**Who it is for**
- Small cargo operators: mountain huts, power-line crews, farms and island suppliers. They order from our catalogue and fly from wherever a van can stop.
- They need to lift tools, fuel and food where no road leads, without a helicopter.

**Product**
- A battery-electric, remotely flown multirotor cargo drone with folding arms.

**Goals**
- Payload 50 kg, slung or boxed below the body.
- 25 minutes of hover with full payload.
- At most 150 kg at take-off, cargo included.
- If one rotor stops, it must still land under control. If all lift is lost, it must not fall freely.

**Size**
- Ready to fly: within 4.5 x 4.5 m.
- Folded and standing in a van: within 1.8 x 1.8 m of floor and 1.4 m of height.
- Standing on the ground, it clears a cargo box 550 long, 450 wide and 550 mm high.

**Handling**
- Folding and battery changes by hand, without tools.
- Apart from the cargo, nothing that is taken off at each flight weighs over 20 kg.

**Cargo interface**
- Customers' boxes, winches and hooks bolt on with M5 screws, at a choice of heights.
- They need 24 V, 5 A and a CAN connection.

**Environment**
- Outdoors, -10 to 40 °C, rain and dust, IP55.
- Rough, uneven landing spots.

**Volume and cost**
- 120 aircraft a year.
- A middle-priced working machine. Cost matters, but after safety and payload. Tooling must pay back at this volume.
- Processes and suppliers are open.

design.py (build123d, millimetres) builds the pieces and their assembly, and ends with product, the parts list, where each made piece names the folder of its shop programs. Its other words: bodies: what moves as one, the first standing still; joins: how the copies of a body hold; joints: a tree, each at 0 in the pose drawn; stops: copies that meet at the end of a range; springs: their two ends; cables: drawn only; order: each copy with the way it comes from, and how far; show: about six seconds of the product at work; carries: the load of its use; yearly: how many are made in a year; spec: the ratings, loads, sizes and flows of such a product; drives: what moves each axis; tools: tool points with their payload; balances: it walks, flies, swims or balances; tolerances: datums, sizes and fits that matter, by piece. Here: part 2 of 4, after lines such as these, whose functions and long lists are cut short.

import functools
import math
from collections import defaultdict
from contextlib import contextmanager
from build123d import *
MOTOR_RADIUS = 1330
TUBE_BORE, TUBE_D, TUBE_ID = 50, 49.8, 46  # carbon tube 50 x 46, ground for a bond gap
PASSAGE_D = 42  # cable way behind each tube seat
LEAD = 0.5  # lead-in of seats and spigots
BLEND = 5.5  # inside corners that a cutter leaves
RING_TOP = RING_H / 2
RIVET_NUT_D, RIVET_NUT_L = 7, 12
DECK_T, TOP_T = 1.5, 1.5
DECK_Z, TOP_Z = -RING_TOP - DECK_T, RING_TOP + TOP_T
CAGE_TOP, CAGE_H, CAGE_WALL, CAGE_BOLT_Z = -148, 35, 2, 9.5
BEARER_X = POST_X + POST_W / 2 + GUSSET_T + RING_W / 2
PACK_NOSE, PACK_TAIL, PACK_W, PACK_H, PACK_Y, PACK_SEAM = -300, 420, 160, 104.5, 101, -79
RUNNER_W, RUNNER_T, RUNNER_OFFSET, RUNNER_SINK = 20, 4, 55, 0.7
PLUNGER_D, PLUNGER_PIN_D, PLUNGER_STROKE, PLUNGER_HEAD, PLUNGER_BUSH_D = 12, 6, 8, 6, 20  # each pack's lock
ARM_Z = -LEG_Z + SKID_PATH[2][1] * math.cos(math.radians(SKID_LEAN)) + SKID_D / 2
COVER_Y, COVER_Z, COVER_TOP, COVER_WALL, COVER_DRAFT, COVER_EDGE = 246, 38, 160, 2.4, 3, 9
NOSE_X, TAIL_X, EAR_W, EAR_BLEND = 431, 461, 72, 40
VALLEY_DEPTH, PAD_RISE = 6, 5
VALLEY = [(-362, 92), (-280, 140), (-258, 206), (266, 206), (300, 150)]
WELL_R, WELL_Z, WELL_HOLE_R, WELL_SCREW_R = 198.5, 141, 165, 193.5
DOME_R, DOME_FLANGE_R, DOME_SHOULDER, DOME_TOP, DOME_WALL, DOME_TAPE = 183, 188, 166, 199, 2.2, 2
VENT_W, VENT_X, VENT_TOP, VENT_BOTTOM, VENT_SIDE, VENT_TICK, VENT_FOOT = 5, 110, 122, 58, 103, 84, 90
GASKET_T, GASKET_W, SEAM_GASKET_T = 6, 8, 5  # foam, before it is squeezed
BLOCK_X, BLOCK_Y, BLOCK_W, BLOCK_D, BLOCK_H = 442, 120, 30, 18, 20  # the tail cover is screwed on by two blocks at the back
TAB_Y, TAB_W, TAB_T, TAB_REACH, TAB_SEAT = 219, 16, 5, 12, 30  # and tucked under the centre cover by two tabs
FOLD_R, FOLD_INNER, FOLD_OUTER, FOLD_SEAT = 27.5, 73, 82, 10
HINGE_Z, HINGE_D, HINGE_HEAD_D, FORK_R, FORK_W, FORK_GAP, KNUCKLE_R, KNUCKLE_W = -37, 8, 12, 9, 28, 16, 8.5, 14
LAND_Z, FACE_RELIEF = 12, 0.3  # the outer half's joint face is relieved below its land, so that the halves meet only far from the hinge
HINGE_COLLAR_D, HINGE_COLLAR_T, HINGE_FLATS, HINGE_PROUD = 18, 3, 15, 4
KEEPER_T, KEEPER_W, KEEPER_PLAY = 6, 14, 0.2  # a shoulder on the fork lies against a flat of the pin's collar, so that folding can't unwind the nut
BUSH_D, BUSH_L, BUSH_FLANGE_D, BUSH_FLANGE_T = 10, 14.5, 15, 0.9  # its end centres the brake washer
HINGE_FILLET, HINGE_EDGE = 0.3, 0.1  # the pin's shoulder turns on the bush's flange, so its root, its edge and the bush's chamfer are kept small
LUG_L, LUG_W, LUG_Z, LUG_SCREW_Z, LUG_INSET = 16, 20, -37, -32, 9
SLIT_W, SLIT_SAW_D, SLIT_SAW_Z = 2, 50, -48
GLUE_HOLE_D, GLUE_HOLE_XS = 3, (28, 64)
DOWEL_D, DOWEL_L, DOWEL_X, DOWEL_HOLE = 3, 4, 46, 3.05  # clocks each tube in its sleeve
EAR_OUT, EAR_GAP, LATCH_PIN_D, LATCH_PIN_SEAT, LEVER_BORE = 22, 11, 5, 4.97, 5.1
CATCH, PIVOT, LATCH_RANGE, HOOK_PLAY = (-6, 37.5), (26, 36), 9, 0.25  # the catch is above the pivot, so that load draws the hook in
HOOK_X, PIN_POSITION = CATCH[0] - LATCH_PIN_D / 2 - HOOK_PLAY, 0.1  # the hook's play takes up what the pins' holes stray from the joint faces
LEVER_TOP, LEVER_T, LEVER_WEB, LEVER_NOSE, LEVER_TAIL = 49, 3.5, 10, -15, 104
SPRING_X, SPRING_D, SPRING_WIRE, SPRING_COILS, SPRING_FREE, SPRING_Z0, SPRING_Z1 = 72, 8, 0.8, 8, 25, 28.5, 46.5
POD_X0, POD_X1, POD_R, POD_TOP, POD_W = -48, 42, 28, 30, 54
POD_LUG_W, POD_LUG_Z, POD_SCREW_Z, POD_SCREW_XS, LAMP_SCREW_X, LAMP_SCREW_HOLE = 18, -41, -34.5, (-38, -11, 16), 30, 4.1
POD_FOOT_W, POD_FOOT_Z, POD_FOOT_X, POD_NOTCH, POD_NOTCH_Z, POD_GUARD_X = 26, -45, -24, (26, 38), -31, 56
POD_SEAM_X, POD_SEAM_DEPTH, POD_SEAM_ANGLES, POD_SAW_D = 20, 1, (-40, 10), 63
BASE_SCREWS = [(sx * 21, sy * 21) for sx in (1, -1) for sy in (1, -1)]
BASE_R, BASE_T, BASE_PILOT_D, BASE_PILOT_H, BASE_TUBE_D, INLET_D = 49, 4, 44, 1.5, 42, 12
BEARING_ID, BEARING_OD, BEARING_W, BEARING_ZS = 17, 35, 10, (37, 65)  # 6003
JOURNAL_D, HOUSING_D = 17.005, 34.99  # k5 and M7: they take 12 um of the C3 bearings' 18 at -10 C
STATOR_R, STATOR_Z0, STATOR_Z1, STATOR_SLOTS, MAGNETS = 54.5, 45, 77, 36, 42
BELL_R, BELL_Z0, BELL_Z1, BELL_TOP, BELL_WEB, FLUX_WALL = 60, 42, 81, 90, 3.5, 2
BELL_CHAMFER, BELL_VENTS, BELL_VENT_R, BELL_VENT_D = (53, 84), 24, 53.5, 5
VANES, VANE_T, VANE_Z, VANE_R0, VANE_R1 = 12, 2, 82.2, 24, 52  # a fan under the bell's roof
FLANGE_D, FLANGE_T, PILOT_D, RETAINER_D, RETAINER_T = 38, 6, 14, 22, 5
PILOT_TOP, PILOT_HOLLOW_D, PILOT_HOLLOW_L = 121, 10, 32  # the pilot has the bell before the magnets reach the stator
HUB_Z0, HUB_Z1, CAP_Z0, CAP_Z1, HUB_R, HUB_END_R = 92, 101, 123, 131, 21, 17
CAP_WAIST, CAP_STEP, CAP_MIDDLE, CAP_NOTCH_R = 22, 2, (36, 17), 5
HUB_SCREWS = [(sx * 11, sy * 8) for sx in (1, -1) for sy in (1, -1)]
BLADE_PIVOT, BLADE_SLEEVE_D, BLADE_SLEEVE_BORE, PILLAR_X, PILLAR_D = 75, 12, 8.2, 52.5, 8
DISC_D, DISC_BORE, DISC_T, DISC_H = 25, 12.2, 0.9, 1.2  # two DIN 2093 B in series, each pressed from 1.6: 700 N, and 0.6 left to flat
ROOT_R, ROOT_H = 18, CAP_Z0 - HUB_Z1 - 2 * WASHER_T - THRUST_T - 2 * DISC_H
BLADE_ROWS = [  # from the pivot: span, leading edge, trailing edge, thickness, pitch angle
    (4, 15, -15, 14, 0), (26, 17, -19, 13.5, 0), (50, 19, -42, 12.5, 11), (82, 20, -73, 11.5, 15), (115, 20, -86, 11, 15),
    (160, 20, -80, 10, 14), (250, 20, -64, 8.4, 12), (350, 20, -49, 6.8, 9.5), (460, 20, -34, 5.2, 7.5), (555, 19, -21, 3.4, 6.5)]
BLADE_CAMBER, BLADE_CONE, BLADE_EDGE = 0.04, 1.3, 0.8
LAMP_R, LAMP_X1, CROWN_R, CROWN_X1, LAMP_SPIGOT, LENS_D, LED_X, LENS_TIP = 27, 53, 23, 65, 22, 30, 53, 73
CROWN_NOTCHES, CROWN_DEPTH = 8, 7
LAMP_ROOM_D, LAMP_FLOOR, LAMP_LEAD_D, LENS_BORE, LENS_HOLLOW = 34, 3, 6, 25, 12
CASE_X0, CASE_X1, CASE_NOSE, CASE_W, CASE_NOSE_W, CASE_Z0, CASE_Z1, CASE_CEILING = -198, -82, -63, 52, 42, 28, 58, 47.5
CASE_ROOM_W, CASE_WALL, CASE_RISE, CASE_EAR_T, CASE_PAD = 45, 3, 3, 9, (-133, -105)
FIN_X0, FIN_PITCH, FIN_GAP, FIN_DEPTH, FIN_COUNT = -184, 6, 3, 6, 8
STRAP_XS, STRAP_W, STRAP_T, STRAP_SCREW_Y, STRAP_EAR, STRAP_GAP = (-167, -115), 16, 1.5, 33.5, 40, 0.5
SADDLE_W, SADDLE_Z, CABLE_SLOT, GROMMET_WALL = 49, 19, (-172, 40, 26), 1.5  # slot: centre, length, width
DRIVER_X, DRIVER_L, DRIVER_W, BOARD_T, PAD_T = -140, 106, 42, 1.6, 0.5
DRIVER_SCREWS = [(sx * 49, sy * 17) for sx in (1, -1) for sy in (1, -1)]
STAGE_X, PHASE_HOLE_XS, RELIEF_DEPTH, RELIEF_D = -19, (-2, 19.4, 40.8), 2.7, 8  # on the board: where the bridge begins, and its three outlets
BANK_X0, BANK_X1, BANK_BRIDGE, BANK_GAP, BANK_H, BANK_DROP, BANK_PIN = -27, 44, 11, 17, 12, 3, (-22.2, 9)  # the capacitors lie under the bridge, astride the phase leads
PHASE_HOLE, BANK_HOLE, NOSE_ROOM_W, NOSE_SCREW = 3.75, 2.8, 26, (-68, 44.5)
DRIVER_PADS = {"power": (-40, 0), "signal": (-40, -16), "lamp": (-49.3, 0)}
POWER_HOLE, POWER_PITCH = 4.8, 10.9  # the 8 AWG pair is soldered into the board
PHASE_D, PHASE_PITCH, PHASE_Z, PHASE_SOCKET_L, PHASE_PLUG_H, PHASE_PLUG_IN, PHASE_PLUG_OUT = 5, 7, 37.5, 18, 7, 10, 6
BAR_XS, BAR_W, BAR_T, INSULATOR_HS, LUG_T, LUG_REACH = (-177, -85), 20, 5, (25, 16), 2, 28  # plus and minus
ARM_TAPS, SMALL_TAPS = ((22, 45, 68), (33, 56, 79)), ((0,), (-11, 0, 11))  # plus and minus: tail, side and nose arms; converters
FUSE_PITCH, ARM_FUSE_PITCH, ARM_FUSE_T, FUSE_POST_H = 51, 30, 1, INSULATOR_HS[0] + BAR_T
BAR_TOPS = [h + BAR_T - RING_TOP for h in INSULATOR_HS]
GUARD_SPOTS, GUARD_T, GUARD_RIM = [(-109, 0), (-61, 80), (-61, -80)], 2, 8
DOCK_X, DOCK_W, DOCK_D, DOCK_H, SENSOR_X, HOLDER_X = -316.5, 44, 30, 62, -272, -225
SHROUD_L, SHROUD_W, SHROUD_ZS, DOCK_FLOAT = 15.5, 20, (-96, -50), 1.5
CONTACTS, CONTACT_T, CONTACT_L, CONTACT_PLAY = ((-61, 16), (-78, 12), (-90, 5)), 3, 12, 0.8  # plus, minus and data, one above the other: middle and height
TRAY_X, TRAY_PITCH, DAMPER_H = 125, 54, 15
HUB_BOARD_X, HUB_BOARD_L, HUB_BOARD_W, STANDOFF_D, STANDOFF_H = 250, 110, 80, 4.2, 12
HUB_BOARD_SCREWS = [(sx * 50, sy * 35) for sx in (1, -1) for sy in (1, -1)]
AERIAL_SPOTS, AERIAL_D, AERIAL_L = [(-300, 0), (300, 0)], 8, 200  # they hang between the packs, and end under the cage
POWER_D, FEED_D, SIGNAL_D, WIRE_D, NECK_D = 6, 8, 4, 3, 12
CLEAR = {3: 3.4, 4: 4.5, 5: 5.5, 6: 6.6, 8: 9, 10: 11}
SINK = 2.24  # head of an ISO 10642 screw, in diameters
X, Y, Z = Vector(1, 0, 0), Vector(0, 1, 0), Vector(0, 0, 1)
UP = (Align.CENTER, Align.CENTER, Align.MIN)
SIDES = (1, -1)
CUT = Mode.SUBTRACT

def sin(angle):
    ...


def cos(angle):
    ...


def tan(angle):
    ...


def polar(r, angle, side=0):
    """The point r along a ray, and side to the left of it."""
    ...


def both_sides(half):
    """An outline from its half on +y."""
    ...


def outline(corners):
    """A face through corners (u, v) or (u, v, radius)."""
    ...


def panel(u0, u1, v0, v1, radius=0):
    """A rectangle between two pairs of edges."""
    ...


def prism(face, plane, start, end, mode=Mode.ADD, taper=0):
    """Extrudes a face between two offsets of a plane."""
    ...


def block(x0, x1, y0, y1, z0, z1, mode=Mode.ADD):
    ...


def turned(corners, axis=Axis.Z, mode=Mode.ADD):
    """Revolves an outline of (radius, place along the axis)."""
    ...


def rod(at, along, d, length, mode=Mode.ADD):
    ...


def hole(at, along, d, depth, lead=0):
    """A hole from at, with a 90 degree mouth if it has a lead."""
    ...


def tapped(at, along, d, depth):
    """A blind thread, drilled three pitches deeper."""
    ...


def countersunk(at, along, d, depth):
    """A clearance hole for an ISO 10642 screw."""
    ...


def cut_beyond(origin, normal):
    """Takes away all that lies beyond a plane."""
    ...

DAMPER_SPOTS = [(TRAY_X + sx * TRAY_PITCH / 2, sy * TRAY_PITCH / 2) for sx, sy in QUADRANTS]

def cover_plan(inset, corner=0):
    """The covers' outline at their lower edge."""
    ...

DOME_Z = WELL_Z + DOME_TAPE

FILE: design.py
def dome_body(inset):
    """The dome on its flange; with an inset, the room inside."""
    rise, wall, foot = DOME_TOP - DOME_SHOULDER, DOME_R - inset, DOME_Z + DOME_WALL - inset
    sphere = (DOME_R ** 2 + rise ** 2) / (2 * rise)
    with BuildPart() as body:
        with BuildSketch(Plane.XZ) as half:
            with Locations((0, DOME_TOP - sphere)):
                Circle(sphere - inset)
            Polygon((0, DOME_Z), (wall, DOME_Z), (wall - 80 * tan(4), DOME_Z + 80), (0, DOME_Z + 80), align=None, mode=Mode.INTERSECT)
            fillet(half.vertices().sort_by_distance((DOME_R, DOME_SHOULDER, 0))[0], 14 - inset)
            add(panel(0, DOME_FLANGE_R + inset, DOME_Z - inset, foot))
            fillet(half.vertices().sort_by_distance((wall, foot, 0))[0], 2 + inset)
        revolve()
    return body.part


def make_dome():
    with BuildPart() as dome:
        add(dome_body(0))
        add(dome_body(DOME_WALL), mode=CUT)
    return dome.part


def make_dome_tape():
    """Adhesive foam; it tears when the parachute fires."""
    with BuildPart() as tape:
        rod((0, 0, 0), Z, 2 * DOME_FLANGE_R, DOME_TAPE)
        hole((0, 0, 0), Z, 2 * (DOME_FLANGE_R - GASKET_W), DOME_TAPE)
    return tape.part


def make_sill_gasket():
    with BuildPart() as gasket:
        prism(cover_plan(0.5, 6), Plane.XY, 0, GASKET_T)
        prism(cover_plan(0.5 + GASKET_W, 3), Plane.XY, 0, GASKET_T, CUT)
    return gasket.part


def make_seam_gasket():
    """Flat in x and y, as the covers' section at a seam."""
    def arch(inset):
        side, top, valley = COVER_Y - inset, COVER_TOP - inset, VALLEY[2][1] + inset * tan(22.5)
        return outline(both_sides([(top - VALLEY_DEPTH, valley - VALLEY_DEPTH), (top, valley), (top, side - (top - COVER_Z) * tan(COVER_DRAFT), max(COVER_EDGE - inset, 2)), (TOP_Z + GASKET_T, side)]))

    with BuildPart() as gasket:
        prism(arch(0.5), Plane.XY, 0, SEAM_GASKET_T)
        prism(arch(7), Plane.XY, 0, SEAM_GASKET_T, CUT)
        for sy in SIDES:
            block(WELL_Z, COVER_TOP - COVER_WALL - 1, sy * TAB_Y - TAB_W / 2, sy * TAB_Y + TAB_W / 2, 0, SEAM_GASKET_T, CUT)
    return gasket.part


def make_cover_block():
    """Stands on the top plate, and reaches over the gasket to the tail cover's sloping wall, where it is cemented."""
    wall = TAIL_X - COVER_WALL - BLOCK_X
    with BuildPart() as lug:
        block(-BLOCK_D / 2, wall, -BLOCK_W / 2, BLOCK_W / 2, 0, BLOCK_H)
        block(BLOCK_D / 2, wall, -BLOCK_W / 2, BLOCK_W / 2, 0, GASKET_T + 0.5, CUT)
        cut_beyond((wall, 0, COVER_Z - TOP_Z), X + Z * tan(COVER_DRAFT))
        hole((0, 0, 0), Z, 5, BLOCK_H)
    return lug.part


def make_cover_tab():
    """Cemented by its top to the tail cover's roof; its nose, toward -x, has a lead-in."""
    with BuildPart() as tab:
        prism(outline([(TAB_SEAT, 0), (TAB_SEAT, -TAB_T), (-TAB_REACH, -TAB_T), (-TAB_REACH, -2), (6 - TAB_REACH, 0)]), Plane.XZ, -TAB_W / 2, TAB_W / 2)
    return tab.part


def pillar(flats, length, d):
    with BuildPart() as part:
        with BuildSketch():
            RegularPolygon(flats / 2, 6, major_radius=False)
        extrude(amount=length)
        tapped((0, 0, 0), Z, d, 3 * d)
        tapped((0, 0, length), -Z, d, 3 * d)
    return part.part


NOSE_PILLAR, WELL_PILLAR = (10, COVER_TOP - COVER_WALL - TOP_Z, 6), (8, WELL_Z - COVER_WALL - TOP_Z, 4)


def make_nose_pillar():
    return pillar(*NOSE_PILLAR)


def make_well_pillar():
    return pillar(*WELL_PILLAR)


# ---------------------------------------------------------------- fold joint

def fold_section():
    """The extrusion that both halves are cut from, in y and z."""
    with BuildSketch() as section:
        Circle(FOLD_R)
        add(panel(-EAR_OUT / 2, EAR_OUT / 2, 0, PIVOT[1] + 8))
        add(panel(-FORK_W / 2, FORK_W / 2, HINGE_Z - FORK_R - 1, 0))
        add(panel(0, FORK_W / 2 + HINGE_PROUD, HINGE_Z - FORK_R - 1, HINGE_Z + KEEPER_W / 2))
        Circle(PASSAGE_D / 2, mode=CUT)
    return section.sketch


def fold_sleeve(way, length):
    """A sleeve from the joint face along way (1 or -1), with its tube seat, slit and clamp lug."""
    lug = way * (length - LUG_INSET)
    prism(fold_section(), Plane.YZ, 0, way * length)
    cut_beyond((0, 0, FOLD_R), Z)
    cut_beyond((0, 0, -FOLD_R), -Z)
    prism(outline([(lug - LUG_L / 2, -FOLD_R), (lug - LUG_L / 2, LUG_Z, 3), (lug + LUG_L / 2, LUG_Z, 3), (lug + LUG_L / 2, -FOLD_R)]), Plane.XZ, -LUG_W / 2, LUG_W / 2)
    hole((way * length, 0, 0), -way * X, TUBE_BORE, length - FOLD_SEAT, LEAD)
    hole((0, 0, 0), way * X, PASSAGE_D, FOLD_SEAT, 2 * LEAD)
    with BuildSketch(Plane.XZ, mode=Mode.PRIVATE) as slit:
        SlotCenterPoint((lug + way * 20, SLIT_SAW_Z), (lug, SLIT_SAW_Z), SLIT_SAW_D)
    extrude(slit.sketch_local.moved(Plane.XZ.location), SLIT_W / 2, both=True, mode=CUT)
    hole((lug, -LUG_W / 2, LUG_SCREW_Z), Y, CLEAR[4], LUG_W / 2)
    hole((lug, 0, LUG_SCREW_Z), Y, 4, LUG_W / 2)
    for x in GLUE_HOLE_XS:
        hole((way * x, -FOLD_R, 0), Y, GLUE_HOLE_D, 2 * FOLD_R)
    hole((way * DOWEL_X, 0, 0), Y, DOWEL_HOLE, FOLD_R)


def fin(corners, foot):
    """An outline that stands on the sleeve at its first corner, and is blended into it at foot."""
    x, z = corners[0]
    toe, inside = foot + math.copysign(BLEND + 1, foot - x), z - math.copysign(1, z)
    return outline([*corners[1:], (foot, z, BLEND), (toe, z), (toe, inside), (x, inside)])


def ears(face):
    for side in SIDES:
        prism(face, Plane.XZ, side * EAR_GAP / 2, side * EAR_OUT / 2)


def eye(radius, width, way):
    """Round the hinge. On the side that stands out (way) it runs into a flat."""
    rod((0, -width / 2, HINGE_Z), Y, 2 * radius, width)
    prism(outline([(0, HINGE_Z), (0, HINGE_Z + radius), (way * radius * tan(18), HINGE_Z + radius), (way * radius * sin(36), HINGE_Z + radius * cos(36))]), Plane.XZ, -width / 2, width / 2)


def make_fold_inner():
    """The half on the body's side: hinge fork with the pin's keeper below, catch ears above."""
    bottom, top, keeper = HINGE_Z - FORK_R, CATCH[1] + 6, -HINGE_FLATS / 2 - KEEPER_PLAY
    with BuildPart() as half:
        fold_sleeve(-1, FOLD_INNER)
        prism(fin([(0, -FOLD_R), (0, bottom), (-14, bottom, 4)], -19), Plane.XZ, -FORK_W / 2, FORK_W / 2)
        eye(FORK_R, FORK_W, 1)
        block(keeper - KEEPER_T, keeper, FORK_W / 2, FORK_W / 2 + HINGE_PROUD, HINGE_Z - KEEPER_W / 2, HINGE_Z + KEEPER_W / 2)
        block(-FORK_R, FORK_R, -FORK_GAP / 2, FORK_GAP / 2, bottom, -FOLD_R, CUT)
        for side in SIDES:  # corner reliefs
            hole((2.2 - FORK_R, side * (FORK_GAP / 2 - 2.2), bottom), Z, 6.6, -FOLD_R - bottom)
        hole((0, FORK_W / 2, HINGE_Z), -Y, HINGE_HEAD_D, FORK_W / 2, LEAD)
        hole((0, 0, HINGE_Z), -Y, HINGE_D, FORK_W / 2)
        ears(fin([(0, FOLD_R), (0, top, 4), (CATCH[0] - 6, top, 5)], CATCH[0] - 16))
        hole((CATCH[0], -EAR_OUT / 2, CATCH[1]), Y, LATCH_PIN_SEAT, EAR_OUT)
    return half.part


def make_fold_outer():
    """The half on the motor's side: knuckle with its stop heel below, lever ears and spring seat above."""
    heel, top = HINGE_Z - FORK_R, PIVOT[1] + 6
    with BuildPart() as half:
        fold_sleeve(1, FOLD_OUTER)
        prism(fin([(0, -FOLD_R), (0, HINGE_Z - KNUCKLE_R), (3, heel), (12, heel, 3)], 16), Plane.XZ, -KNUCKLE_W / 2, KNUCKLE_W / 2)
        eye(KNUCKLE_R, KNUCKLE_W, -1)
        hole((0, -KNUCKLE_W / 2, HINGE_Z), Y, BUSH_D, KNUCKLE_W)
        ears(fin([(0, FOLD_R), (5, top, 4), (PIVOT[0] + 6, top, 5)], PIVOT[0] + 14))
        hole((PIVOT[0], -EAR_OUT / 2, PIVOT[1]), Y, LATCH_PIN_SEAT, EAR_OUT)
        block(0, FACE_RELIEF, -FOLD_R, FOLD_R, HINGE_Z + KNUCKLE_R, LAND_Z, CUT)
        rod((SPRING_X, 0, FOLD_R), Z, SPRING_D + 5, 3.5)
        hole((SPRING_X, 0, SPRING_Z0), Z, SPRING_D + 0.5, 3)
    return half.part


def make_latch_lever():
    """Hook at -x, thumb plate at +x. Its foot sets the rest, and its heel ends the stroke."""
    under, hook, throat = LEVER_TOP - LEVER_T, HOOK_X, CATCH[1] + LATCH_PIN_D / 2 + 0.5
    heel = [(PIVOT[0] + run, PIVOT[1] + (FOLD_R - PIVOT[1] + run * sin(LATCH_RANGE)) / cos(LATCH_RANGE)) for run in (12, 17)]
    with BuildPart() as lever:
        prism(outline([(LEVER_NOSE, under), (LEVER_NOSE, LEVER_TOP, 2), (LEVER_TAIL, LEVER_TOP, 1.5), (LEVER_TAIL, LEVER_TOP - 2), (LEVER_TAIL - 14, under)]), Plane.XZ, -EAR_OUT / 2, EAR_OUT / 2)
        prism(outline([(LEVER_NOSE, under + 1), (LEVER_NOSE, throat), (hook - 1.8, CATCH[1] - 1.8), (hook, CATCH[1] - 1.8), (hook, throat, 2.6), (1, throat, 3), (6, FOLD_R), (12, FOLD_R),
                       (PIVOT[0] - 1, FOLD_R + 3.5, 20), *heel, (PIVOT[0] + 24, under, 3), (PIVOT[0] + 30, under), (PIVOT[0] + 30, under + 1)]), Plane.XZ, -LEVER_WEB / 2, LEVER_WEB / 2)
        hole((PIVOT[0], -LEVER_WEB / 2, PIVOT[1]), Y, LEVER_BORE, LEVER_WEB)
        hole((SPRING_X, 0, SPRING_Z1), -Z, SPRING_D + 0.5, 3)
    return lever.part


HINGE_PLAY, HINGE_SHOULDER = 0.04, KNUCKLE_W / 2 + BUSH_FLANGE_T
HINGE_THREAD, HINGE_COLLAR_Z = (-FORK_W / 2 - 1, -FORK_W / 2 - 10), FORK_W / 2 + HINGE_PROUD - HINGE_COLLAR_T


def hinge_pin_blank(stock=0):
    """Along z, from the middle of the fork."""
    head, shank = (HINGE_HEAD_D - HINGE_PLAY) / 2 + stock, (HINGE_D - HINGE_PLAY) / 2 + stock
    collar, top, end = HINGE_COLLAR_D / 2, HINGE_COLLAR_Z + HINGE_COLLAR_T, HINGE_THREAD[1]
    shoulder, edge = HINGE_SHOULDER - stock, HINGE_EDGE + 2 * stock
    with BuildPart() as pin:
        turned([(0, top), (collar - LEAD, top), (collar, top - LEAD), (collar, HINGE_COLLAR_Z), (head, HINGE_COLLAR_Z, LEAD), (head, shoulder + edge), (head - edge, shoulder),
                (shank, shoulder, HINGE_FILLET), (shank, 1.5 - FORK_W / 2), (3, 0.5 - FORK_W / 2), (3, end + 0.6), (2.4, end), (0, end)])
    return pin.part


def make_hinge_pin(stock=0):
    """Hardened and ground: full thrust shears it with 5 kN. Its head slides in one cheek, and presses bush, knuckle and brake washer against the other."""
    with BuildPart() as pin:
        add(hinge_pin_blank(stock))
        for side in SIDES:
            block(side * HINGE_FLATS / 2, side * HINGE_COLLAR_D, -HINGE_COLLAR_D, HINGE_COLLAR_D, HINGE_COLLAR_Z, FORK_W, CUT)
    return pin.part


def make_latch_spring():
    with BuildPart() as spring:
        rod((0, 0, 0), Z, SPRING_D, SPRING_Z1 - SPRING_Z0)
        hole((0, 0, 0), Z, SPRING_D - 2 * SPRING_WIRE, SPRING_Z1 - SPRING_Z0)
    return spring.part


def carbon_tube(start, end, pin=None, pod=False):
    """Bought cut and drilled; along x, between two radii of the aircraft."""
    with BuildPart() as tube:
        rod((0, 0, 0), X, TUBE_D, end - start)
        hole((0, 0, 0), X, TUBE_ID, end - start)
        if pin:
            hole((pin[0] - start, 0, 0), pin[1] * Z, 6.1, TUBE_D)
        hole((DOWEL_X - FOLD_SEAT if pod else end - start + FOLD_SEAT - DOWEL_X, 0, 0), Y, DOWEL_HOLE, TUBE_D)
        if pod:
            at, length, width = CABLE_SLOT
            motor = MOTOR_RADIUS - start
            prism(panel(motor + at - length / 2, motor + at + length / 2, -width / 2, width / 2, 8), Plane.XY, 0, TUBE_D, CUT)
            hole((motor + LAMP_SCREW_X, -TUBE_D, 0), Y, LAMP_SCREW_HOLE, 2 * TUBE_D)
    return tube.part


# ---------------------------------------------------------------- motor pod

def pod_section():
    """The mount's extrusion, in y and z."""
    with BuildSketch() as section:
        Circle(POD_R)
        add(outline(both_sides([(POD_TOP, POD_W / 2), (POD_TOP - 14, POD_W / 2), (POD_TOP - 17, POD_W / 2 - 3)])).rotate(Axis.Z, 90))
        add(panel(-POD_LUG_W / 2, POD_LUG_W / 2, POD_LUG_Z, 0))
        add(panel(-POD_FOOT_W / 2, POD_FOOT_W / 2, POD_FOOT_Z, POD_LUG_Z, 1))
        Circle(TUBE_BORE / 2 - 1.5, mode=CUT)
    return section.sketch


def make_motor_mount():
    """A split clamp. Its lug has a foot, and runs on under the lamp as a guard."""
    below, (notch, guard) = POD_FOOT_Z - 10, POD_NOTCH
    with BuildPart() as mount:
        prism(pod_section(), Plane.YZ, POD_X0, POD_GUARD_X)
        block(POD_X1, POD_GUARD_X, -POD_R, POD_R, -POD_R, POD_TOP, CUT)
        prism(outline([(POD_X0 - 10, below), (POD_X0 - 10, POD_LUG_Z + 1), (POD_FOOT_X, POD_LUG_Z + 1, 5.5), (POD_FOOT_X, below)]), Plane.XZ, -POD_R, POD_R, CUT)
        prism(outline([(notch, below), (notch, POD_NOTCH_Z, 5.5), (guard, POD_NOTCH_Z, 5.5), (guard, POD_LUG_Z + 1), (POD_GUARD_X, POD_LUG_Z + 1), (POD_GUARD_X, below)]), Plane.XZ, -POD_R, POD_R, CUT)
        hole((POD_X0, 0, 0), X, TUBE_BORE, POD_X1 - POD_X0, LEAD)
        block(POD_X0, POD_GUARD_X, -SLIT_W / 2, SLIT_W / 2, POD_FOOT_Z, 0, CUT)
        first, last = POD_SEAM_ANGLES
        for start in (first, 180 - last):
            with BuildSketch(Plane.YZ.offset(POD_SEAM_X)):
                SlotArc(Edge.make_circle(POD_R - POD_SEAM_DEPTH + POD_SAW_D / 2, start_angle=start, end_angle=start + last - first), POD_SAW_D)
            extrude(amount=SLIT_W / 2, both=True, mode=CUT)
        hole((0, 0, POD_TOP), -Z, BASE_PILOT_D, BASE_PILOT_H + 0.5, LEAD)
        for x, y in BASE_SCREWS:
            tapped((x, y, POD_TOP), -Z, 4, 9)
        for x in POD_SCREW_XS:
            hole((x, -POD_LUG_W / 2, POD_SCREW_Z), Y, CLEAR[5], POD_LUG_W / 2)
            hole((x, 0, POD_SCREW_Z), Y, 5, POD_LUG_W / 2)
        hole((LAMP_SCREW_X, -POD_R, 0), Y, LAMP_SCREW_HOLE, 2 * POD_R)
    return mount.part


BEARING_TOP = BEARING_ZS[1] + BEARING_W
SPACER_H = BEARING_ZS[1] - BEARING_ZS[0] - BEARING_W
SHAFT_END = BEARING_ZS[0] + 0.3  # short of the lower bearing's face, so that the retainer clamps the inner rings
CIRCLIP_D, CIRCLIP_T, CIRCLIP_GROOVE = 37, 1.5, 1.6  # DIN 472 for a 35 bore


def make_motor_base():
    """Both bearings are pressed into one bore from below, and the stator is bonded on outside."""
    bore, tube, pilot, foot = HOUSING_D / 2, BASE_TUBE_D / 2 - 0.03, BASE_PILOT_D / 2 - 0.03, POD_TOP - BASE_PILOT_H
    groove = BEARING_ZS[0] - CIRCLIP_GROOVE
    with BuildPart() as base:
        turned([(bore + LEAD, foot), (pilot - 0.3, foot), (pilot, foot + 0.3), (pilot, POD_TOP), (BASE_R - 1, POD_TOP), (BASE_R, POD_TOP + 1), (BASE_R, POD_TOP + BASE_T),
                (tube + 2.5, POD_TOP + BASE_T), (tube + 2.5, STATOR_Z0), (tube, STATOR_Z0), (tube, STATOR_Z1 - 1), (tube - LEAD, STATOR_Z1), (bore - 2.5, STATOR_Z1), (bore - 2.5, BEARING_TOP),
                (bore, BEARING_TOP), (bore, BEARING_ZS[0]), (CIRCLIP_D / 2, BEARING_ZS[0]), (CIRCLIP_D / 2, groove), (bore, groove), (bore, foot + LEAD)])
        for x, y in BASE_SCREWS:
            hole((x, y, POD_TOP), Z, CLEAR[4], BASE_T)
        for angle in (0, 30, 60, 90, 120, 150, 210, 240, 270, 300, 330):  # air inlets and drains
            hole((*polar(40, angle), POD_TOP), Z, INLET_D, BASE_T)
    return base.part


def make_bearing_spacer():
    with BuildPart() as spacer:
        rod((0, 0, 0), Z, BEARING_OD - 0.2, SPACER_H)
        hole((0, 0, 0), Z, BEARING_OD - 4, SPACER_H)
    return spacer.part


def make_shaft_spacer():
    with BuildPart() as spacer:
        rod((0, 0, 0), Z, RETAINER_D, SPACER_H)
        hole((0, 0, 0), Z, BEARING_ID + 0.25, SPACER_H)
    return spacer.part


FLANGE_Z = BELL_TOP - BELL_WEB


def make_rotor_shaft(stock=0):
    r, shoulder, pilot, top = JOURNAL_D / 2 + stock, BEARING_TOP, PILOT_D / 2 - 0.02, PILOT_TOP
    with BuildPart() as shaft:
        turned([(0, SHAFT_END), (r - LEAD, SHAFT_END), (r, SHAFT_END + LEAD), (r, shoulder), (RETAINER_D / 2, shoulder), (RETAINER_D / 2, FLANGE_Z - FLANGE_T),
                (FLANGE_D / 2, FLANGE_Z - FLANGE_T), (FLANGE_D / 2, FLANGE_Z), (pilot, FLANGE_Z), (pilot, top - 2 * LEAD), (pilot - 2 * LEAD, top), (0, top)])
        hole((0, 0, top), -Z, PILOT_HOLLOW_D, PILOT_HOLLOW_L)
        tapped((0, 0, SHAFT_END), Z, 6, 13)
        for x, y in HUB_SCREWS:
            hole((x, y, FLANGE_Z), -Z, 5, FLANGE_T)
    return shaft.part


def make_shaft_retainer():
    """Carries the lift into the lower bearing."""
    with BuildPart() as retainer:
        rod((0, 0, 0), Z, RETAINER_D, RETAINER_T)
        countersunk((0, 0, 0), Z, 6, RETAINER_T)
    return retainer.part


def bell_blank():
    spigot, inner, boss, bore = BELL_R - FLUX_WALL - 0.05, BELL_R - FLUX_WALL - 1.8, HUB_R + 2, PILOT_D / 2
    with BuildPart() as bell:
        turned([(bore, FLANGE_Z + LEAD), (bore + LEAD, FLANGE_Z), (VANE_R0, FLANGE_Z), (VANE_R0, VANE_Z), (inner, VANE_Z), (inner, STATOR_Z1 + 0.5), (spigot - 0.3, STATOR_Z1 + 0.5),
                (spigot, STATOR_Z1 + 0.8), (spigot, BELL_Z1), (BELL_R, BELL_Z1), (BELL_R, BELL_CHAMFER[1]), (BELL_CHAMFER[0], BELL_TOP), (boss + 3, BELL_TOP), (boss, HUB_Z0), (bore, HUB_Z0)])
    return bell.part


def make_rotor_bell():
    """Its vanes draw air up through the stator, and throw it out of the vents."""
    half = 180 / VANES
    inner, outer = ((r, r * tan(half) - VANE_T / 2 / cos(half)) for r in (VANE_R0 - 6, VANE_R1))
    with BuildPart() as bell:
        add(bell_blank())
        for k in range(VANES):
            prism(outline(both_sides([inner, (*outer, 3.5)])).rotate(Axis.Z, 2 * half * k), Plane.XY, VANE_Z, FLANGE_Z, CUT)
        for x, y in HUB_SCREWS:
            hole((x, y, FLANGE_Z), Z, CLEAR[5], HUB_Z0 - FLANGE_Z)
        with PolarLocations(BELL_VENT_R, BELL_VENTS, 180 / BELL_VENTS):
            with Locations((0, 0, VANE_Z)):
                Cylinder(BELL_VENT_D / 2, BELL_TOP - VANE_Z, align=UP, mode=CUT)
    return bell.part


def hub_plan(waist, middle):
    """A middle and two round ends, joined by a waist."""
    with BuildSketch() as plan:
        add(middle)
        Rectangle(2 * BLADE_PIVOT, waist)
        with Locations((BLADE_PIVOT, 0), (-BLADE_PIVOT, 0)):
            Circle(HUB_END_R)
        fillet(plan.vertices().filter_by(lambda v: abs(abs(v.Y) - waist / 2) < 0.01), 9)
    return plan.sketch


def make_hub_bar():
    """Two cheeks carry the cap plate, and two pillars end the blades' swing."""
    with BuildPart() as bar:
        prism(hub_plan(28, Face(Wire.make_circle(HUB_R))), Plane.XY, HUB_Z0, HUB_Z1)
        for sx in SIDES:
            prism(panel(sx * (HUB_SCREWS[0][0] - 5), sx * (HUB_SCREWS[0][0] + 5), -13, 13, 4.5), Plane.XY, HUB_Z1, CAP_Z0)
            rod((sx * PILLAR_X, 0, HUB_Z1), Z, PILLAR_D, CAP_Z0 - HUB_Z1)
            prism(panel(sx * 22, sx * (PILLAR_X - 7), -9, 9, 5.5), Plane.XY, HUB_Z0, HUB_Z1, CUT)
            hole((sx * BLADE_PIVOT, 0, HUB_Z0), Z, 8, HUB_Z1 - HUB_Z0)
        hole((0, 0, HUB_Z0), Z, PILOT_D, CAP_Z0 - HUB_Z0, LEAD)
        for x, y in HUB_SCREWS:
            hole((x, y, HUB_Z0), Z, CLEAR[5], CAP_Z0 - HUB_Z0)
    return bar.part


def cap_blank():
    x, y = CAP_MIDDLE
    with BuildPart() as cap:
        prism(hub_plan(CAP_WAIST, outline([(sx * u, *rest) for sx in SIDES for u, *rest in both_sides([(x, y, 4), (x + 2 * (y - CAP_WAIST / 2), CAP_WAIST / 2)])[::sx]])), Plane.XY, 0, CAP_Z1 - CAP_Z0)
        for sy in SIDES:
            hole((0, sy * (y + 1), 0), Z, 2 * CAP_NOTCH_R, CAP_Z1 - CAP_Z0)
    return cap.part


def make_hub_cap():
    """Its round ends stand above the middle."""
    height = CAP_Z1 - CAP_Z0
    with BuildPart() as cap:
        add(cap_blank())
        block(-BLADE_PIVOT, BLADE_PIVOT, -HUB_R, HUB_R, height - CAP_STEP, height, CUT)
        for sx in SIDES:
            rod((sx * BLADE_PIVOT, 0, 0), Z, 2 * HUB_END_R, height)
            countersunk((sx * BLADE_PIVOT, 0, height), -Z, 8, height)
        for x, y in HUB_SCREWS:
            countersunk((x, y, height - CAP_STEP), -Z, 5, height)
    return cap.part


def make_blade_sleeve():
    with BuildPart() as sleeve:
        r, length = BLADE_SLEEVE_D / 2 - 0.05, CAP_Z0 - HUB_Z1
        turned([(0, 0), (r - 0.3, 0), (r, 0.3), (r, length - 0.3), (r - 0.3, length), (0, length)])
        hole((0, 0, 0), Z, BLADE_SLEEVE_BORE, length)
    return sleeve.part


def blade_station(x):
    """The row at a span, on smooth curves through BLADE_ROWS."""
    rows = BLADE_ROWS
    rates = [[(v - u) / (b[0] - a[0]) for u, v in zip(a, b)] for a, b in zip(rows, rows[1:])]
    slopes = [rates[0], *([2 * p * q / (p + q) if p * q > 0 else 0 for p, q in zip(a, b)] for a, b in zip(rates, rates[1:])), rates[-1]]
    k = max(j for j in range(len(rows) - 1) if rows[j][0] <= x)
    h = rows[k + 1][0] - rows[k][0]
    t = (x - rows[k][0]) / h
    return [(1 + 2 * t) * (1 - t) ** 2 * a + t * (1 - t) ** 2 * h * p + t * t * (3 - 2 * t) * b + t * t * (t - 1) * h * q
            for a, b, p, q in zip(rows[k], rows[k + 1], slopes[k], slopes[k + 1])]


def blade_stations(steps=25):
    return [blade_station(BLADE_ROWS[0][0] + (BLADE_ROWS[-1][0] - BLADE_ROWS[0][0]) * i / steps) for i in range(steps + 1)]


def blade_point(station, u, side=0):
    """A point of a cambered four-digit aerofoil, u of the chord behind its nose: on the back (1), the face (-1) or the mean line."""
    x, lead, trail, thickness, pitch = station
    y = lead + (trail - lead) * u
    half = 5 * (thickness - BLADE_EDGE * 0.3) * (0.2969 * math.sqrt(u) - 0.126 * u - 0.3516 * u ** 2 + 0.2843 * u ** 3 - 0.1036 * u ** 4) + BLADE_EDGE / 2 * u
    rise = max(x - BLADE_ROWS[1][0], 0) * tan(BLADE_CONE)
    return Vector(x, y, rise + (lead - trail) * (0.5 - u) * tan(pitch) + 4 * BLADE_CAMBER * min(pitch / 6, 1) * (lead - trail) * u * (1 - u) + side * half)


def blade_skin(station, side):
    """The back (1) or the face (-1) of a section, from nose to tail."""
    return Edge.make_spline([blade_point(station, (k / 10) ** 2, side) for k in range(11)], parameters=list(range(11)))


@functools.cache
def blade_wing():
    """The lifting part, along +x with its nose toward +y."""
    sections = []
    for station in blade_stations():
        back, face = (blade_skin(station, side) for side in SIDES)
        sections.append(Wire([back, face, Edge.make_line(back @ 1, face @ 1)]))
    return Solid.make_loft(sections)


def make_blade_ccw():
    """Turns anticlockwise seen from above. The pivot is the origin."""
    # Carbon skins on a foam core, and a solid root with a steel bush and ground faces, are drawn as one solid
    with BuildPart() as blade:
        rod((0, 0, -ROOT_H / 2), Z, 2 * ROOT_R, ROOT_H)
        add(blade_wing())
        hole((0, 0, -ROOT_H / 2), Z, BLADE_SLEEVE_D, ROOT_H)
    return blade.part


def make_blade_cw():
    # Every other rotor takes this hand, without which the aircraft could not hold its heading
    with BuildPart() as blade:
        add(mirror(make_blade_ccw(), Plane.XZ, mode=Mode.PRIVATE))
    return blade.part


def make_lamp_bezel():
    """Plugs the tube's end, and cools the lamp."""
    spigot, back = TUBE_ID / 2 - 0.1, POD_X1 - LAMP_SPIGOT
    with BuildPart() as bezel:
        turned([(0, back), (spigot - LEAD, back), (spigot, back + LEAD), (spigot, POD_X1), (LAMP_R, POD_X1), (LAMP_R, LAMP_X1 - 3), (CROWN_R, LAMP_X1), (CROWN_R, CROWN_X1 - 2), (CROWN_R - 2, CROWN_X1),
                (0, CROWN_X1)], Axis.X)
        hole((back, 0, 0), X, LAMP_ROOM_D, LED_X - LAMP_FLOOR - back)
        hole((back, 0, 0), X, LAMP_LEAD_D, LED_X - back)
        hole((LED_X, 0, 0), X, LENS_D, CROWN_X1 - LED_X)
        hole((LAMP_SCREW_X, -spigot, 0), Y, 4, 2 * spigot)
        for k in range(CROWN_NOTCHES):
            prism(panel(CROWN_R - 6, CROWN_R + 5, -3.5, 3.5, 3).rotate(Axis.Z, 360 * (k + 0.5) / CROWN_NOTCHES), Plane.YZ, CROWN_X1 - CROWN_DEPTH, CROWN_X1, CUT)
    return bezel.part


def make_lamp_lens():
    r, height = LENS_D / 2 - 0.05, LENS_TIP - LED_X
    with BuildPart() as lens:
        turned([(0, 0), (r, 0), (r, height, 10), (0, height)])
        hole((0, 0, 0), Z, LENS_BORE, LENS_HOLLOW)
    return lens.part

# ---------------------------------------------------------------- motor driver

def driver_reliefs():
    """Room for the parts and the soldered ends on the board's back, in the board's x and y."""
    x, y = DRIVER_SCREWS[0]
    with BuildSketch() as reliefs:
        add(outline(both_sides([(-DRIVER_L / 2 + 1.5, y - 5, 3), (4.5 - x, y - 5, 1), (4.5 - x, DRIVER_W / 2 - 0.5, 3), (STAGE_X, DRIVER_W / 2 - 0.5, 3)])))
        with Locations(*[(x, 0) for x in PHASE_HOLE_XS]):
            Circle(RELIEF_D / 2)
    return reliefs.sketch


def make_driver_case():
    """A finned lid that the power stage is screwed up against."""
    top = CASE_Z1 + CASE_RISE
    with BuildPart() as case:
        prism(outline(both_sides([(CASE_X0, CASE_W / 2, 2), (CASE_X1, CASE_W / 2, 3), (CASE_X1 + 7, CASE_NOSE_W / 2, 9), (CASE_NOSE, CASE_NOSE_W / 2, 3)])), Plane.XY, CASE_Z0, top)
        for x0, x1, floor in ((CASE_X0 + 5, CASE_PAD[0], 0), (CASE_PAD[1], CASE_NOSE, 0), (CASE_X1, CASE_NOSE - 11, 3), (CASE_NOSE - 5, CASE_NOSE, 3)):
            block(x0, x1, -CASE_W, CASE_W, CASE_Z1 - floor, top, CUT)
        for k in range(FIN_COUNT):
            block(FIN_X0 + k * FIN_PITCH, FIN_X0 + k * FIN_PITCH + FIN_GAP, -CASE_W, CASE_W, CASE_Z1 - FIN_DEPTH, CASE_Z1, CUT)
        for x in STRAP_XS:
            prism(outline(both_sides([(x - 14, CASE_W / 2), (x - 7, CASE_W / 2, 5.5), (x - 7, STRAP_EAR - 1, 6), (x + 7, STRAP_EAR - 1, 6), (x + 7, CASE_W / 2, 5.5), (x + 14, CASE_W / 2)])), Plane.XY, CASE_Z0, CASE_Z0 + CASE_EAR_T)
        prism(panel(CASE_X0 + CASE_WALL, CASE_X1 - CASE_WALL, -CASE_ROOM_W / 2, CASE_ROOM_W / 2, 5.5), Plane.XY, CASE_Z0, CASE_CEILING, CUT)
        block(CASE_X1 - 2 * CASE_WALL, CASE_NOSE, -NOSE_ROOM_W / 2, NOSE_ROOM_W / 2, CASE_Z0, CASE_CEILING, CUT)
        prism(driver_reliefs(), Plane((DRIVER_X, 0, 0)), CASE_CEILING, CASE_CEILING + RELIEF_DEPTH, CUT)
        hole((NOSE_SCREW[0], -CASE_NOSE_W / 2, NOSE_SCREW[1]), Y, CLEAR[3], CASE_NOSE_W)
        for x in STRAP_XS:
            for sy in SIDES:
                hole((x, sy * STRAP_SCREW_Y, CASE_Z0), Z, 4, CASE_EAR_T)
        for x, y in DRIVER_SCREWS:
            tapped((DRIVER_X + x, y, CASE_CEILING), Z, 3, 5)
    return case.part


def saddle_section():
    """The driver's floor, in y and z; it is bonded on the tube."""
    with BuildSketch() as section:
        add(outline(both_sides([(CASE_Z0, SADDLE_W / 2), (CASE_Z0 - 2.5, SADDLE_W / 2), (CASE_Z0 - 2.5, 18.5), (SADDLE_Z, 18.5)])).rotate(Axis.Z, 90))
        Circle(TUBE_BORE / 2, mode=CUT)
    return section.sketch


def make_driver_saddle():
    at, length, width = CABLE_SLOT
    with BuildPart() as saddle:
        prism(saddle_section(), Plane.YZ, CASE_X0, CASE_NOSE)
        prism(panel(at - length / 2, at + length / 2, -width / 2, width / 2, 8), Plane.XY, 0, CASE_Z0, CUT)
    return saddle.part


def make_driver_strap():
    """Round the tube, along x."""
    r, top, bend = TUBE_D / 2, CASE_Z0 - STRAP_GAP, STRAP_T
    with BuildPart() as strap:
        with BuildSketch(Plane.YZ) as section:
            Circle(r + STRAP_T)
            Rectangle(2 * (r + STRAP_T), r + STRAP_T, align=(Align.CENTER, Align.MIN), mode=CUT)
            Circle(r, mode=CUT)
            for sy in SIDES:
                add(outline([(sy * r, 0), (sy * r, top, bend + STRAP_T), (sy * STRAP_EAR, top), (sy * STRAP_EAR, top - STRAP_T), (sy * (r + STRAP_T), top - STRAP_T, bend), (sy * (r + STRAP_T), 0)]))
        extrude(amount=STRAP_W / 2, both=True)
        for sy in SIDES:
            hole((0, sy * STRAP_SCREW_Y, top), -Z, CLEAR[4], STRAP_T)
    return strap.part


def bare_plate(length, width, thickness, holes, d, corner=3):
    with BuildPart() as plate:
        prism(panel(-length / 2, length / 2, -width / 2, width / 2, corner), Plane.XY, 0, thickness)
        for x, y in holes:
            hole((x, y, 0), Z, d, thickness)
    return plate.part


def make_driver_board():
    with BuildPart() as board:
        add(bare_plate(DRIVER_L, DRIVER_W, BOARD_T, DRIVER_SCREWS, 3.2, 4))
        for x in PHASE_HOLE_XS:
            hole((x, 0, 0), Z, PHASE_HOLE, BOARD_T)
        for sy in SIDES:
            hole((BANK_PIN[0], sy * BANK_PIN[1], 0), Z, BANK_HOLE, BOARD_T)
            hole((DRIVER_PADS["power"][0], sy * POWER_PITCH / 2, 0), Z, POWER_HOLE, BOARD_T)
    return board.part


def make_thermal_pad():
    with BuildPart() as pad:
        add(bare_plate(DRIVER_L + 2, CASE_ROOM_W - 0.4, PAD_T, DRIVER_SCREWS, CLEAR[3], 5))
        prism(driver_reliefs(), Plane.XY, 0, PAD_T, CUT)
    return pad.part


# ---------------------------------------------------------------- electrics

def make_hub_board():
    return bare_plate(HUB_BOARD_L, HUB_BOARD_W, BOARD_T, HUB_BOARD_SCREWS, 3.2)


def make_controller_tray():
    return bare_plate(TRAY_PITCH + 14, TRAY_PITCH + 14, TOP_T, [(x - TRAY_X, y) for x, y in DAMPER_SPOTS], CLEAR[3], 6)


def bar_taps(pole):
    return [*SMALL_TAPS[pole], *(sy * y for y in ARM_TAPS[pole] for sy in SIDES)]


def busbar(pole):
    with BuildPart() as bar:
        block(-BAR_W / 2, BAR_W / 2, -PACK_Y - 10, PACK_Y + 10, 0, BAR_T)
        for y in bar_taps(pole):
            hole((0, y, 0), Z, 5, BAR_T)
        for sy in SIDES:
            hole((0, sy * PACK_Y, 0), Z, CLEAR[6], BAR_T)
    return bar.part


def make_plus_busbar():
    return busbar(0)


def make_minus_busbar():
    return busbar(1)


def make_busbar_guard():
    """Roofs the minus bar where the plus leads cross it."""
    (x0, _), (x1, y), _ = GUARD_SPOTS
    with BuildPart() as guard:
        prism(panel(x0 - GUARD_RIM, x1 + GUARD_RIM, -y - GUARD_RIM, y + GUARD_RIM, 5), Plane.XY, 0, GUARD_T)
        for spot in GUARD_SPOTS:
            hole((*spot, 0), Z, CLEAR[5], GUARD_T)
    return guard.part


# ---------------------------------------------------------------- bought pieces

def make_screw(standard, d, length):
    """Socket screws, to their standards' sizes."""
    r = d / 2
    tip = min(0.12 * d, 0.6)
    shank = [(0, -length), (r - tip, -length), (r, tip - length)]
    head_r = {3: 2.8, 4: 3.8, 5: 4.75, 6: 5.25}.get(d) if standard == "ISO7380" else {3: 2.75, 4: 3.5, 5: 4.25, 6: 5, 10: 8}.get(d)
    head, top = {"ISO4762": lambda: ([(r, 0), (head_r, 0), (head_r, 0.9 * d), (head_r - 0.1 * d, d)], d),
                 "ISO7380": lambda: ([(r, 0), (head_r, 0), (head_r, 0.08 * d), (0.9 * head_r, 0.22 * d), (0.45 * d, 0.55 * d)], 0.55 * d),
                 "ISO10642": lambda: ([(r, -0.62 * d), (SINK / 2 * d, 0)], 0), "ISO4026": lambda: ([(r, 0)], 0), "ROD": lambda: ([(r, 0)], 0)}[standard]()
    with BuildPart() as screw:
        turned([*shank, *head, (0, top)])
        if standard != "ROD":
            with BuildSketch(Plane.XY.offset(top)):
                RegularPolygon(0.32 * d, 6)
            extrude(amount=-0.35 * d, mode=CUT)
    return screw.part


def make_locknut(d):
    """ISO 7040."""
    flats, hexagon, height = {5: (8, 4.7, 6.2), 6: (10, 5.2, 7)}[d]
    with BuildPart() as nut:
        with BuildSketch():
            RegularPolygon(flats / 2, 6, major_radius=False)
        extrude(amount=hexagon)
        rod((0, 0, 0), Z, 0.9 * flats, height)
        hole((0, 0, 0), Z, d, height)
    return nut.part


def make_ring(outside, bore, height, z=0):
    """Bearing rings, sleeves, washers, clips, inserts and standoffs."""
    with BuildPart() as ring:
        rod((0, 0, z), Z, outside, height)
        if bore:
            hole((0, 0, z), Z, bore, height)
    return ring.part


def make_clip(outside, bore, thickness, mouth):
    with BuildPart() as clip:
        add(make_ring(outside, bore, thickness))
        block(-outside, 0, -mouth / 2, mouth / 2, 0, thickness, CUT)
    return clip.part


def make_bush():
    with BuildPart() as bush:
        turned([(HINGE_D / 2, BUSH_FLANGE_T - HINGE_FILLET), (HINGE_D / 2 + HINGE_FILLET, BUSH_FLANGE_T), (BUSH_FLANGE_D / 2, BUSH_FLANGE_T), (BUSH_FLANGE_D / 2, 0),
                (BUSH_D / 2 + 0.01, 0), (BUSH_D / 2 + 0.01, -BUSH_L), (HINGE_D / 2, -BUSH_L)])
    return bush.part


def make_disc_spring():
    with BuildPart() as disc:
        turned([(DISC_D / 2, 0), (DISC_D / 2, DISC_T), (DISC_BORE / 2, DISC_H), (DISC_BORE / 2, DISC_H - DISC_T)])
    return disc.part


def make_grommet():
    """Lines the cable slot through saddle and tube."""
    _, length, width = CABLE_SLOT
    with BuildPart() as grommet:
        for more, z0, z1, mode in ((0, SADDLE_Z, CASE_Z0, Mode.ADD), (2, CASE_Z0, CASE_Z0 + GROMMET_WALL, Mode.ADD), (-GROMMET_WALL, SADDLE_Z, CASE_CEILING, CUT)):
            prism(panel(-length / 2 - more, length / 2 + more, -width / 2 - more, width / 2 + more, 8 + more), Plane.XY, z0, z1, mode)
    return grommet.part


def make_rivet_nut():
    """With a small countersunk head at z = 0."""
    # The bulge that setting raises behind the wall is left out
    with BuildPart() as nut:
        turned([(2.5, 0), (RIVET_NUT_D / 2 + LEAD, 0), (RIVET_NUT_D / 2, -LEAD), (RIVET_NUT_D / 2, -RIVET_NUT_L), (2.5, -RIVET_NUT_L)])
    return nut.part


PLUNGER_L, PLUNGER_COLLAR = CAGE_H + RUNNER_T - 1, (11, 15)


def make_plunger_body():
    """Its hexagon bears at z = 0, under the bearer."""
    with BuildPart() as body:
        with BuildSketch():
            RegularPolygon(8.5, 6, major_radius=False)
        extrude(amount=-PLUNGER_HEAD)
        rod((0, 0, 0), Z, PLUNGER_D, PLUNGER_L)
        hole((0, 0, -PLUNGER_HEAD), Z, PLUNGER_PIN_D + 0.06, PLUNGER_HEAD + PLUNGER_L)
        hole((0, 0, PLUNGER_COLLAR[0] - PLUNGER_STROKE), Z, PLUNGER_PIN_D + 2.2, PLUNGER_STROKE + PLUNGER_COLLAR[1] - PLUNGER_COLLAR[0])
    return body.part


def make_plunger_pin():
    """With its knob, sprung into the pack."""
    r, tip, knob, (low, high) = PLUNGER_PIN_D / 2, PLUNGER_L + PLUNGER_STROKE, -PLUNGER_HEAD - 0.5, PLUNGER_COLLAR
    with BuildPart() as pin:
        turned([(0, tip), (r - 1, tip), (r, tip - 1), (r, high), (r + 1, high), (r + 1, low), (r, low), (r, knob), (7, knob), (7, knob - 10), (11, knob - 14), (11, knob - 18), (0, knob - 20)])
    return pin.part


def make_capacitor_bank():
    """In the driver board's x and y, with its top at z = 0."""
    with BuildPart() as bank:
        prism(panel(BANK_X0, BANK_X1, 0.1 - CASE_ROOM_W / 2, CASE_ROOM_W / 2 - 0.1, 3), Plane.XY, -BANK_H, 0)
        prism(panel(BANK_X0 + BANK_BRIDGE, BANK_X1 + 5, -BANK_GAP / 2, BANK_GAP / 2, 3), Plane.XY, -BANK_H, 0, CUT)
        for sy in SIDES:
            rod((BANK_PIN[0], sy * BANK_PIN[1], 0), Z, BANK_HOLE - 0.3, BANK_DROP + BOARD_T + 1)
    return bank.part


def phase_plug_section(play=0):
    """In y and z; one corner is cut off as its key."""
    y, z = 1.5 * PHASE_PITCH + 0.5 + play, PHASE_PLUG_H / 2 + play
    return outline([(-y, PHASE_Z - z), (y, PHASE_Z - z), (y, PHASE_Z + z - 1.5), (y - 1.5, PHASE_Z + z), (-y, PHASE_Z + z)])


def make_phase_socket():
    """Closes the driver's nose. Its mouth is at x = 0."""
    with BuildPart() as socket:
        block(-PHASE_SOCKET_L, 0, -NOSE_ROOM_W / 2, NOSE_ROOM_W / 2, CASE_Z0, CASE_CEILING)
        prism(phase_plug_section(-0.02), Plane.YZ, -PHASE_PLUG_IN, 0, CUT)  # tight on the plug
        for sy in SIDES:
            hole((NOSE_SCREW[0] - CASE_NOSE, sy * NOSE_ROOM_W / 2, NOSE_SCREW[1]), -sy * Y, 3, 6)
    return socket.part


def make_phase_plug():
    with BuildPart() as plug:
        prism(phase_plug_section(), Plane.YZ, -PHASE_PLUG_IN, PHASE_PLUG_OUT)
    return plug.part


def make_stator():
    """A wound stack on a spoked carrier, with the lead-out block at -x."""
    with BuildPart() as stator:
        with BuildSketch(Plane.XY.offset(STATOR_Z0)):
            Circle(40)
            with PolarLocations(46, STATOR_SLOTS):
                Rectangle(14, 3.5)
            with PolarLocations(STATOR_R - 1.1, STATOR_SLOTS):
                Rectangle(1.9, 7.5)
            Circle(36, mode=CUT)
            with PolarLocations(30, 6):
                Rectangle(14, 4)
            Circle(BASE_TUBE_D / 2 + 3)
            Circle(BASE_TUBE_D / 2, mode=CUT)
        extrude(amount=STATOR_Z1 - STATOR_Z0)
        with Locations((0, 0, (STATOR_Z0 + STATOR_Z1) / 2)):
            with PolarLocations(46, STATOR_SLOTS):
                Box(11, 6.4, STATOR_Z1 - STATOR_Z0 + 8)
        block(-44, -36, -11, 11, PHASE_Z - 3, STATOR_Z0)
    return stator.part


def make_magnet_ring():
    with BuildPart() as ring:
        add(make_ring(2 * BELL_R, 2 * (BELL_R - FLUX_WALL), BELL_Z1 - BELL_Z0, BELL_Z0))
        with Locations((0, 0, (STATOR_Z0 + STATOR_Z1) / 2)):
            with PolarLocations(STATOR_R + 2.2, MAGNETS):
                Box(3.2, 6.8, STATOR_Z1 - STATOR_Z0)
    return ring.part


def make_lamp():
    with BuildPart() as lamp:
        rod((0, 0, 0), Z, 20, BOARD_T)
        rod((0, 0, BOARD_T), Z, 8, 4)
    return lamp.part


PACK_Z = CAGE_TOP + RUNNER_T


def make_pack():
    """At the airframe's heights. Its blades stand in a recess at -x, on its middle plane, so that either pack fits either socket."""
    nose, tail, floor, top = PACK_NOSE, PACK_TAIL, DOCK_X + DOCK_D / 2 + SHROUD_L + 0.5, PACK_Z + PACK_H
    with BuildPart() as pack:
        block(nose, tail, -PACK_W / 2, PACK_W / 2, PACK_Z, top)
        fillet(pack.edges().filter_by(Axis.X), 10)
        cut_beyond((nose + 12, 0, top), (-1, 0, 3))  # lead-in under the cushions
        for sy in SIDES:
            cut_beyond((nose + 12, sy * PACK_W / 2, 0), (-1, 3 * sy, 0))  # and between the posts
            block(PACK_SEAM, PACK_SEAM + 40, sy * (PACK_W / 2 - 18), sy * PACK_W, PACK_Z + 44, top, CUT)  # grips
            block(PACK_SEAM, PACK_SEAM + 1.5, sy * (PACK_W / 2 - 1), sy * PACK_W, PACK_Z, top, CUT)
        block(nose, floor, -SHROUD_W / 2 - DOCK_FLOAT, SHROUD_W / 2 + DOCK_FLOAT, SHROUD_ZS[0] - DOCK_FLOAT, SHROUD_ZS[1] + DOCK_FLOAT, CUT)
        for z, height in CONTACTS:
            block(floor - CONTACT_L, floor, -CONTACT_T / 2, CONTACT_T / 2, z - height / 2, z + height / 2)
        hole((BEARER_X, 0, PACK_Z), Z, PLUNGER_PIN_D + 0.5, PLUNGER_STROKE, 1)  # a steel bush for the lock
        block(tail, tail + 24, -50, 50, PACK_Z + 60, PACK_Z + 74)  # handle
        block(tail, tail + 16, -40, 40, PACK_Z + 60, PACK_Z + 74, CUT)
    return pack.part


def make_dock():
    """Stands on the deck and reaches through it. Its contacts lie deep in the slots of a shroud, toward +x, where no finger reaches them."""
    low, high = (z + RING_TOP for z in SHROUD_ZS)
    tip = DOCK_D / 2 + SHROUD_L
    with BuildPart() as dock:
        block(-DOCK_D / 2, DOCK_D / 2, -DOCK_W / 2, DOCK_W / 2, low - 3, DOCK_H)
        block(-DOCK_D / 2 - 3, tip + 3, -DOCK_W / 2 - 13, DOCK_W / 2 + 13, 0, 9)
        prism(outline(both_sides([(DOCK_D / 2, SHROUD_W / 2), (tip - 3, SHROUD_W / 2), (tip, SHROUD_W / 2 - 2)])), Plane.XY, low, high)
        for z, height in CONTACTS:
            block(tip - CONTACT_L, tip, -CONTACT_T / 2, CONTACT_T / 2, z + RING_TOP - height / 2 - CONTACT_PLAY, z + RING_TOP + height / 2 + CONTACT_PLAY, CUT)
        for sy in SIDES:
            hole((0, sy * (DOCK_W / 2 + 7), 0), Z, 3, 8)
    return dock.part


def make_unit(length, width, height, holes, d=3, depth=8, both_ends=False):
    """A cased unit that is screwed on from below."""
    with BuildPart() as unit:
        if width:
            prism(panel(-length / 2, length / 2, -width / 2, width / 2, 3), Plane.XY, 0, height)
        else:
            rod((0, 0, 0), Z, length, height)
        for x, y in holes:
            hole((x, y, 0), Z, d, depth)
            if both_ends:
                hole((x, y, height), -Z, d, depth)
    return unit.part


FEED_Z = BAR_TOPS[0] + LUG_T + FEED_D / 2 + 1.5


def make_current_sensor():
    with BuildPart() as sensor:
        add(make_unit(20, 24, FEED_Z + RING_TOP + 12, [(6, 0), (-6, 0)]))
        hole((-10, 0, FEED_Z + RING_TOP), X, FEED_D + 3, 20)
    return sensor.part


def make_lug(cable, bolt):
    """A ring terminal; its barrel points to +x."""
    palm = bolt + (0.5 if cable > WIRE_D else -0.5)
    with BuildPart() as lug:
        prism(panel(-palm, 14, -palm, palm, 3), Plane.XY, 0, LUG_T)
        rod((12, 0, cable / 2 + 1.5), X, cable + 2.8, LUG_REACH - 12)
        hole((16, 0, cable / 2 + 1.5), X, cable, LUG_REACH)
        hole((0, 0, 0), Z, bolt + 0.3, LUG_T)
    return lug.part


def make_fuse():
    with BuildPart() as fuse:
        prism(panel(-FUSE_PITCH - 8, 8, -8, 8, 3), Plane.XY, 0, LUG_T)
        block(-FUSE_PITCH + 13, -13, -9.5, 9.5, -4, 6)
        for x in (0, -FUSE_PITCH):
            hole((x, 0, 0), Z, CLEAR[6], LUG_T)
    return fuse.part


def make_arm_fuse():
    with BuildPart() as fuse:
        prism(panel(-ARM_FUSE_PITCH - 6, 6, -6, 6, 2), Plane.XY, 0, ARM_FUSE_T)
        block(8 - ARM_FUSE_PITCH, -8, -6, 6, 0, 8)
        for x in (0, -ARM_FUSE_PITCH):
            hole((x, 0, 0), Z, CLEAR[5], ARM_FUSE_T)
    return fuse.part


def make_insulator(outside, height, d, depth):
    return make_unit(outside, 0, height, [(0, 0)], d, depth, True)


def make_aerial():
    """Its flange lies on the deck. Only the last 60 mm radiate."""
    with BuildPart() as aerial:
        turned([(0, 8), (9, 8), (9, 0), (NECK_D / 2, 0), (NECK_D / 2, -12), (AERIAL_D / 2, -14), (AERIAL_D / 2, -AERIAL_L, 3), (0, -AERIAL_L)])
    return aerial.part


def make_panel_part(button=0):
    """A socket or a push switch: its body stands on the panel, and its threaded neck points to -z."""
    with BuildPart() as part:
        rod((0, 0, 0), Z, 18, 12)
        rod((0, 0, -12), Z, NECK_D, 12)
        if button:
            rod((0, 0, -12), -Z, 8, button)
    return part.part


def make_panel_nut():
    """ISO 4035."""
    with BuildPart() as nut:
        with BuildSketch():
            RegularPolygon(9, 6, major_radius=False)
            Circle(NECK_D / 2, mode=CUT)
        extrude(amount=6)
    return nut.part


def make_tapping_screw():
    with BuildPart() as screw:
        turned([(0, -16), (0.4, -16), (2.1, -12.6), (2.1, 0), (4, 0), (4, 2), (2.6, 3.5), (0, 3.5)])
    return screw.part


def make_vent_membrane():
    with BuildPart() as membrane:
        prism(panel(-VENT_X - 10, VENT_X + 10, VENT_BOTTOM - COVER_Z - 10, VENT_TOP - COVER_Z + 10, 5), Plane.XY, 0, 0.5)
    return membrane.part


# ---------------------------------------------------------------- places, joins and order of assembly

AIRFRAME = Pos(0, 0, ARM_Z)
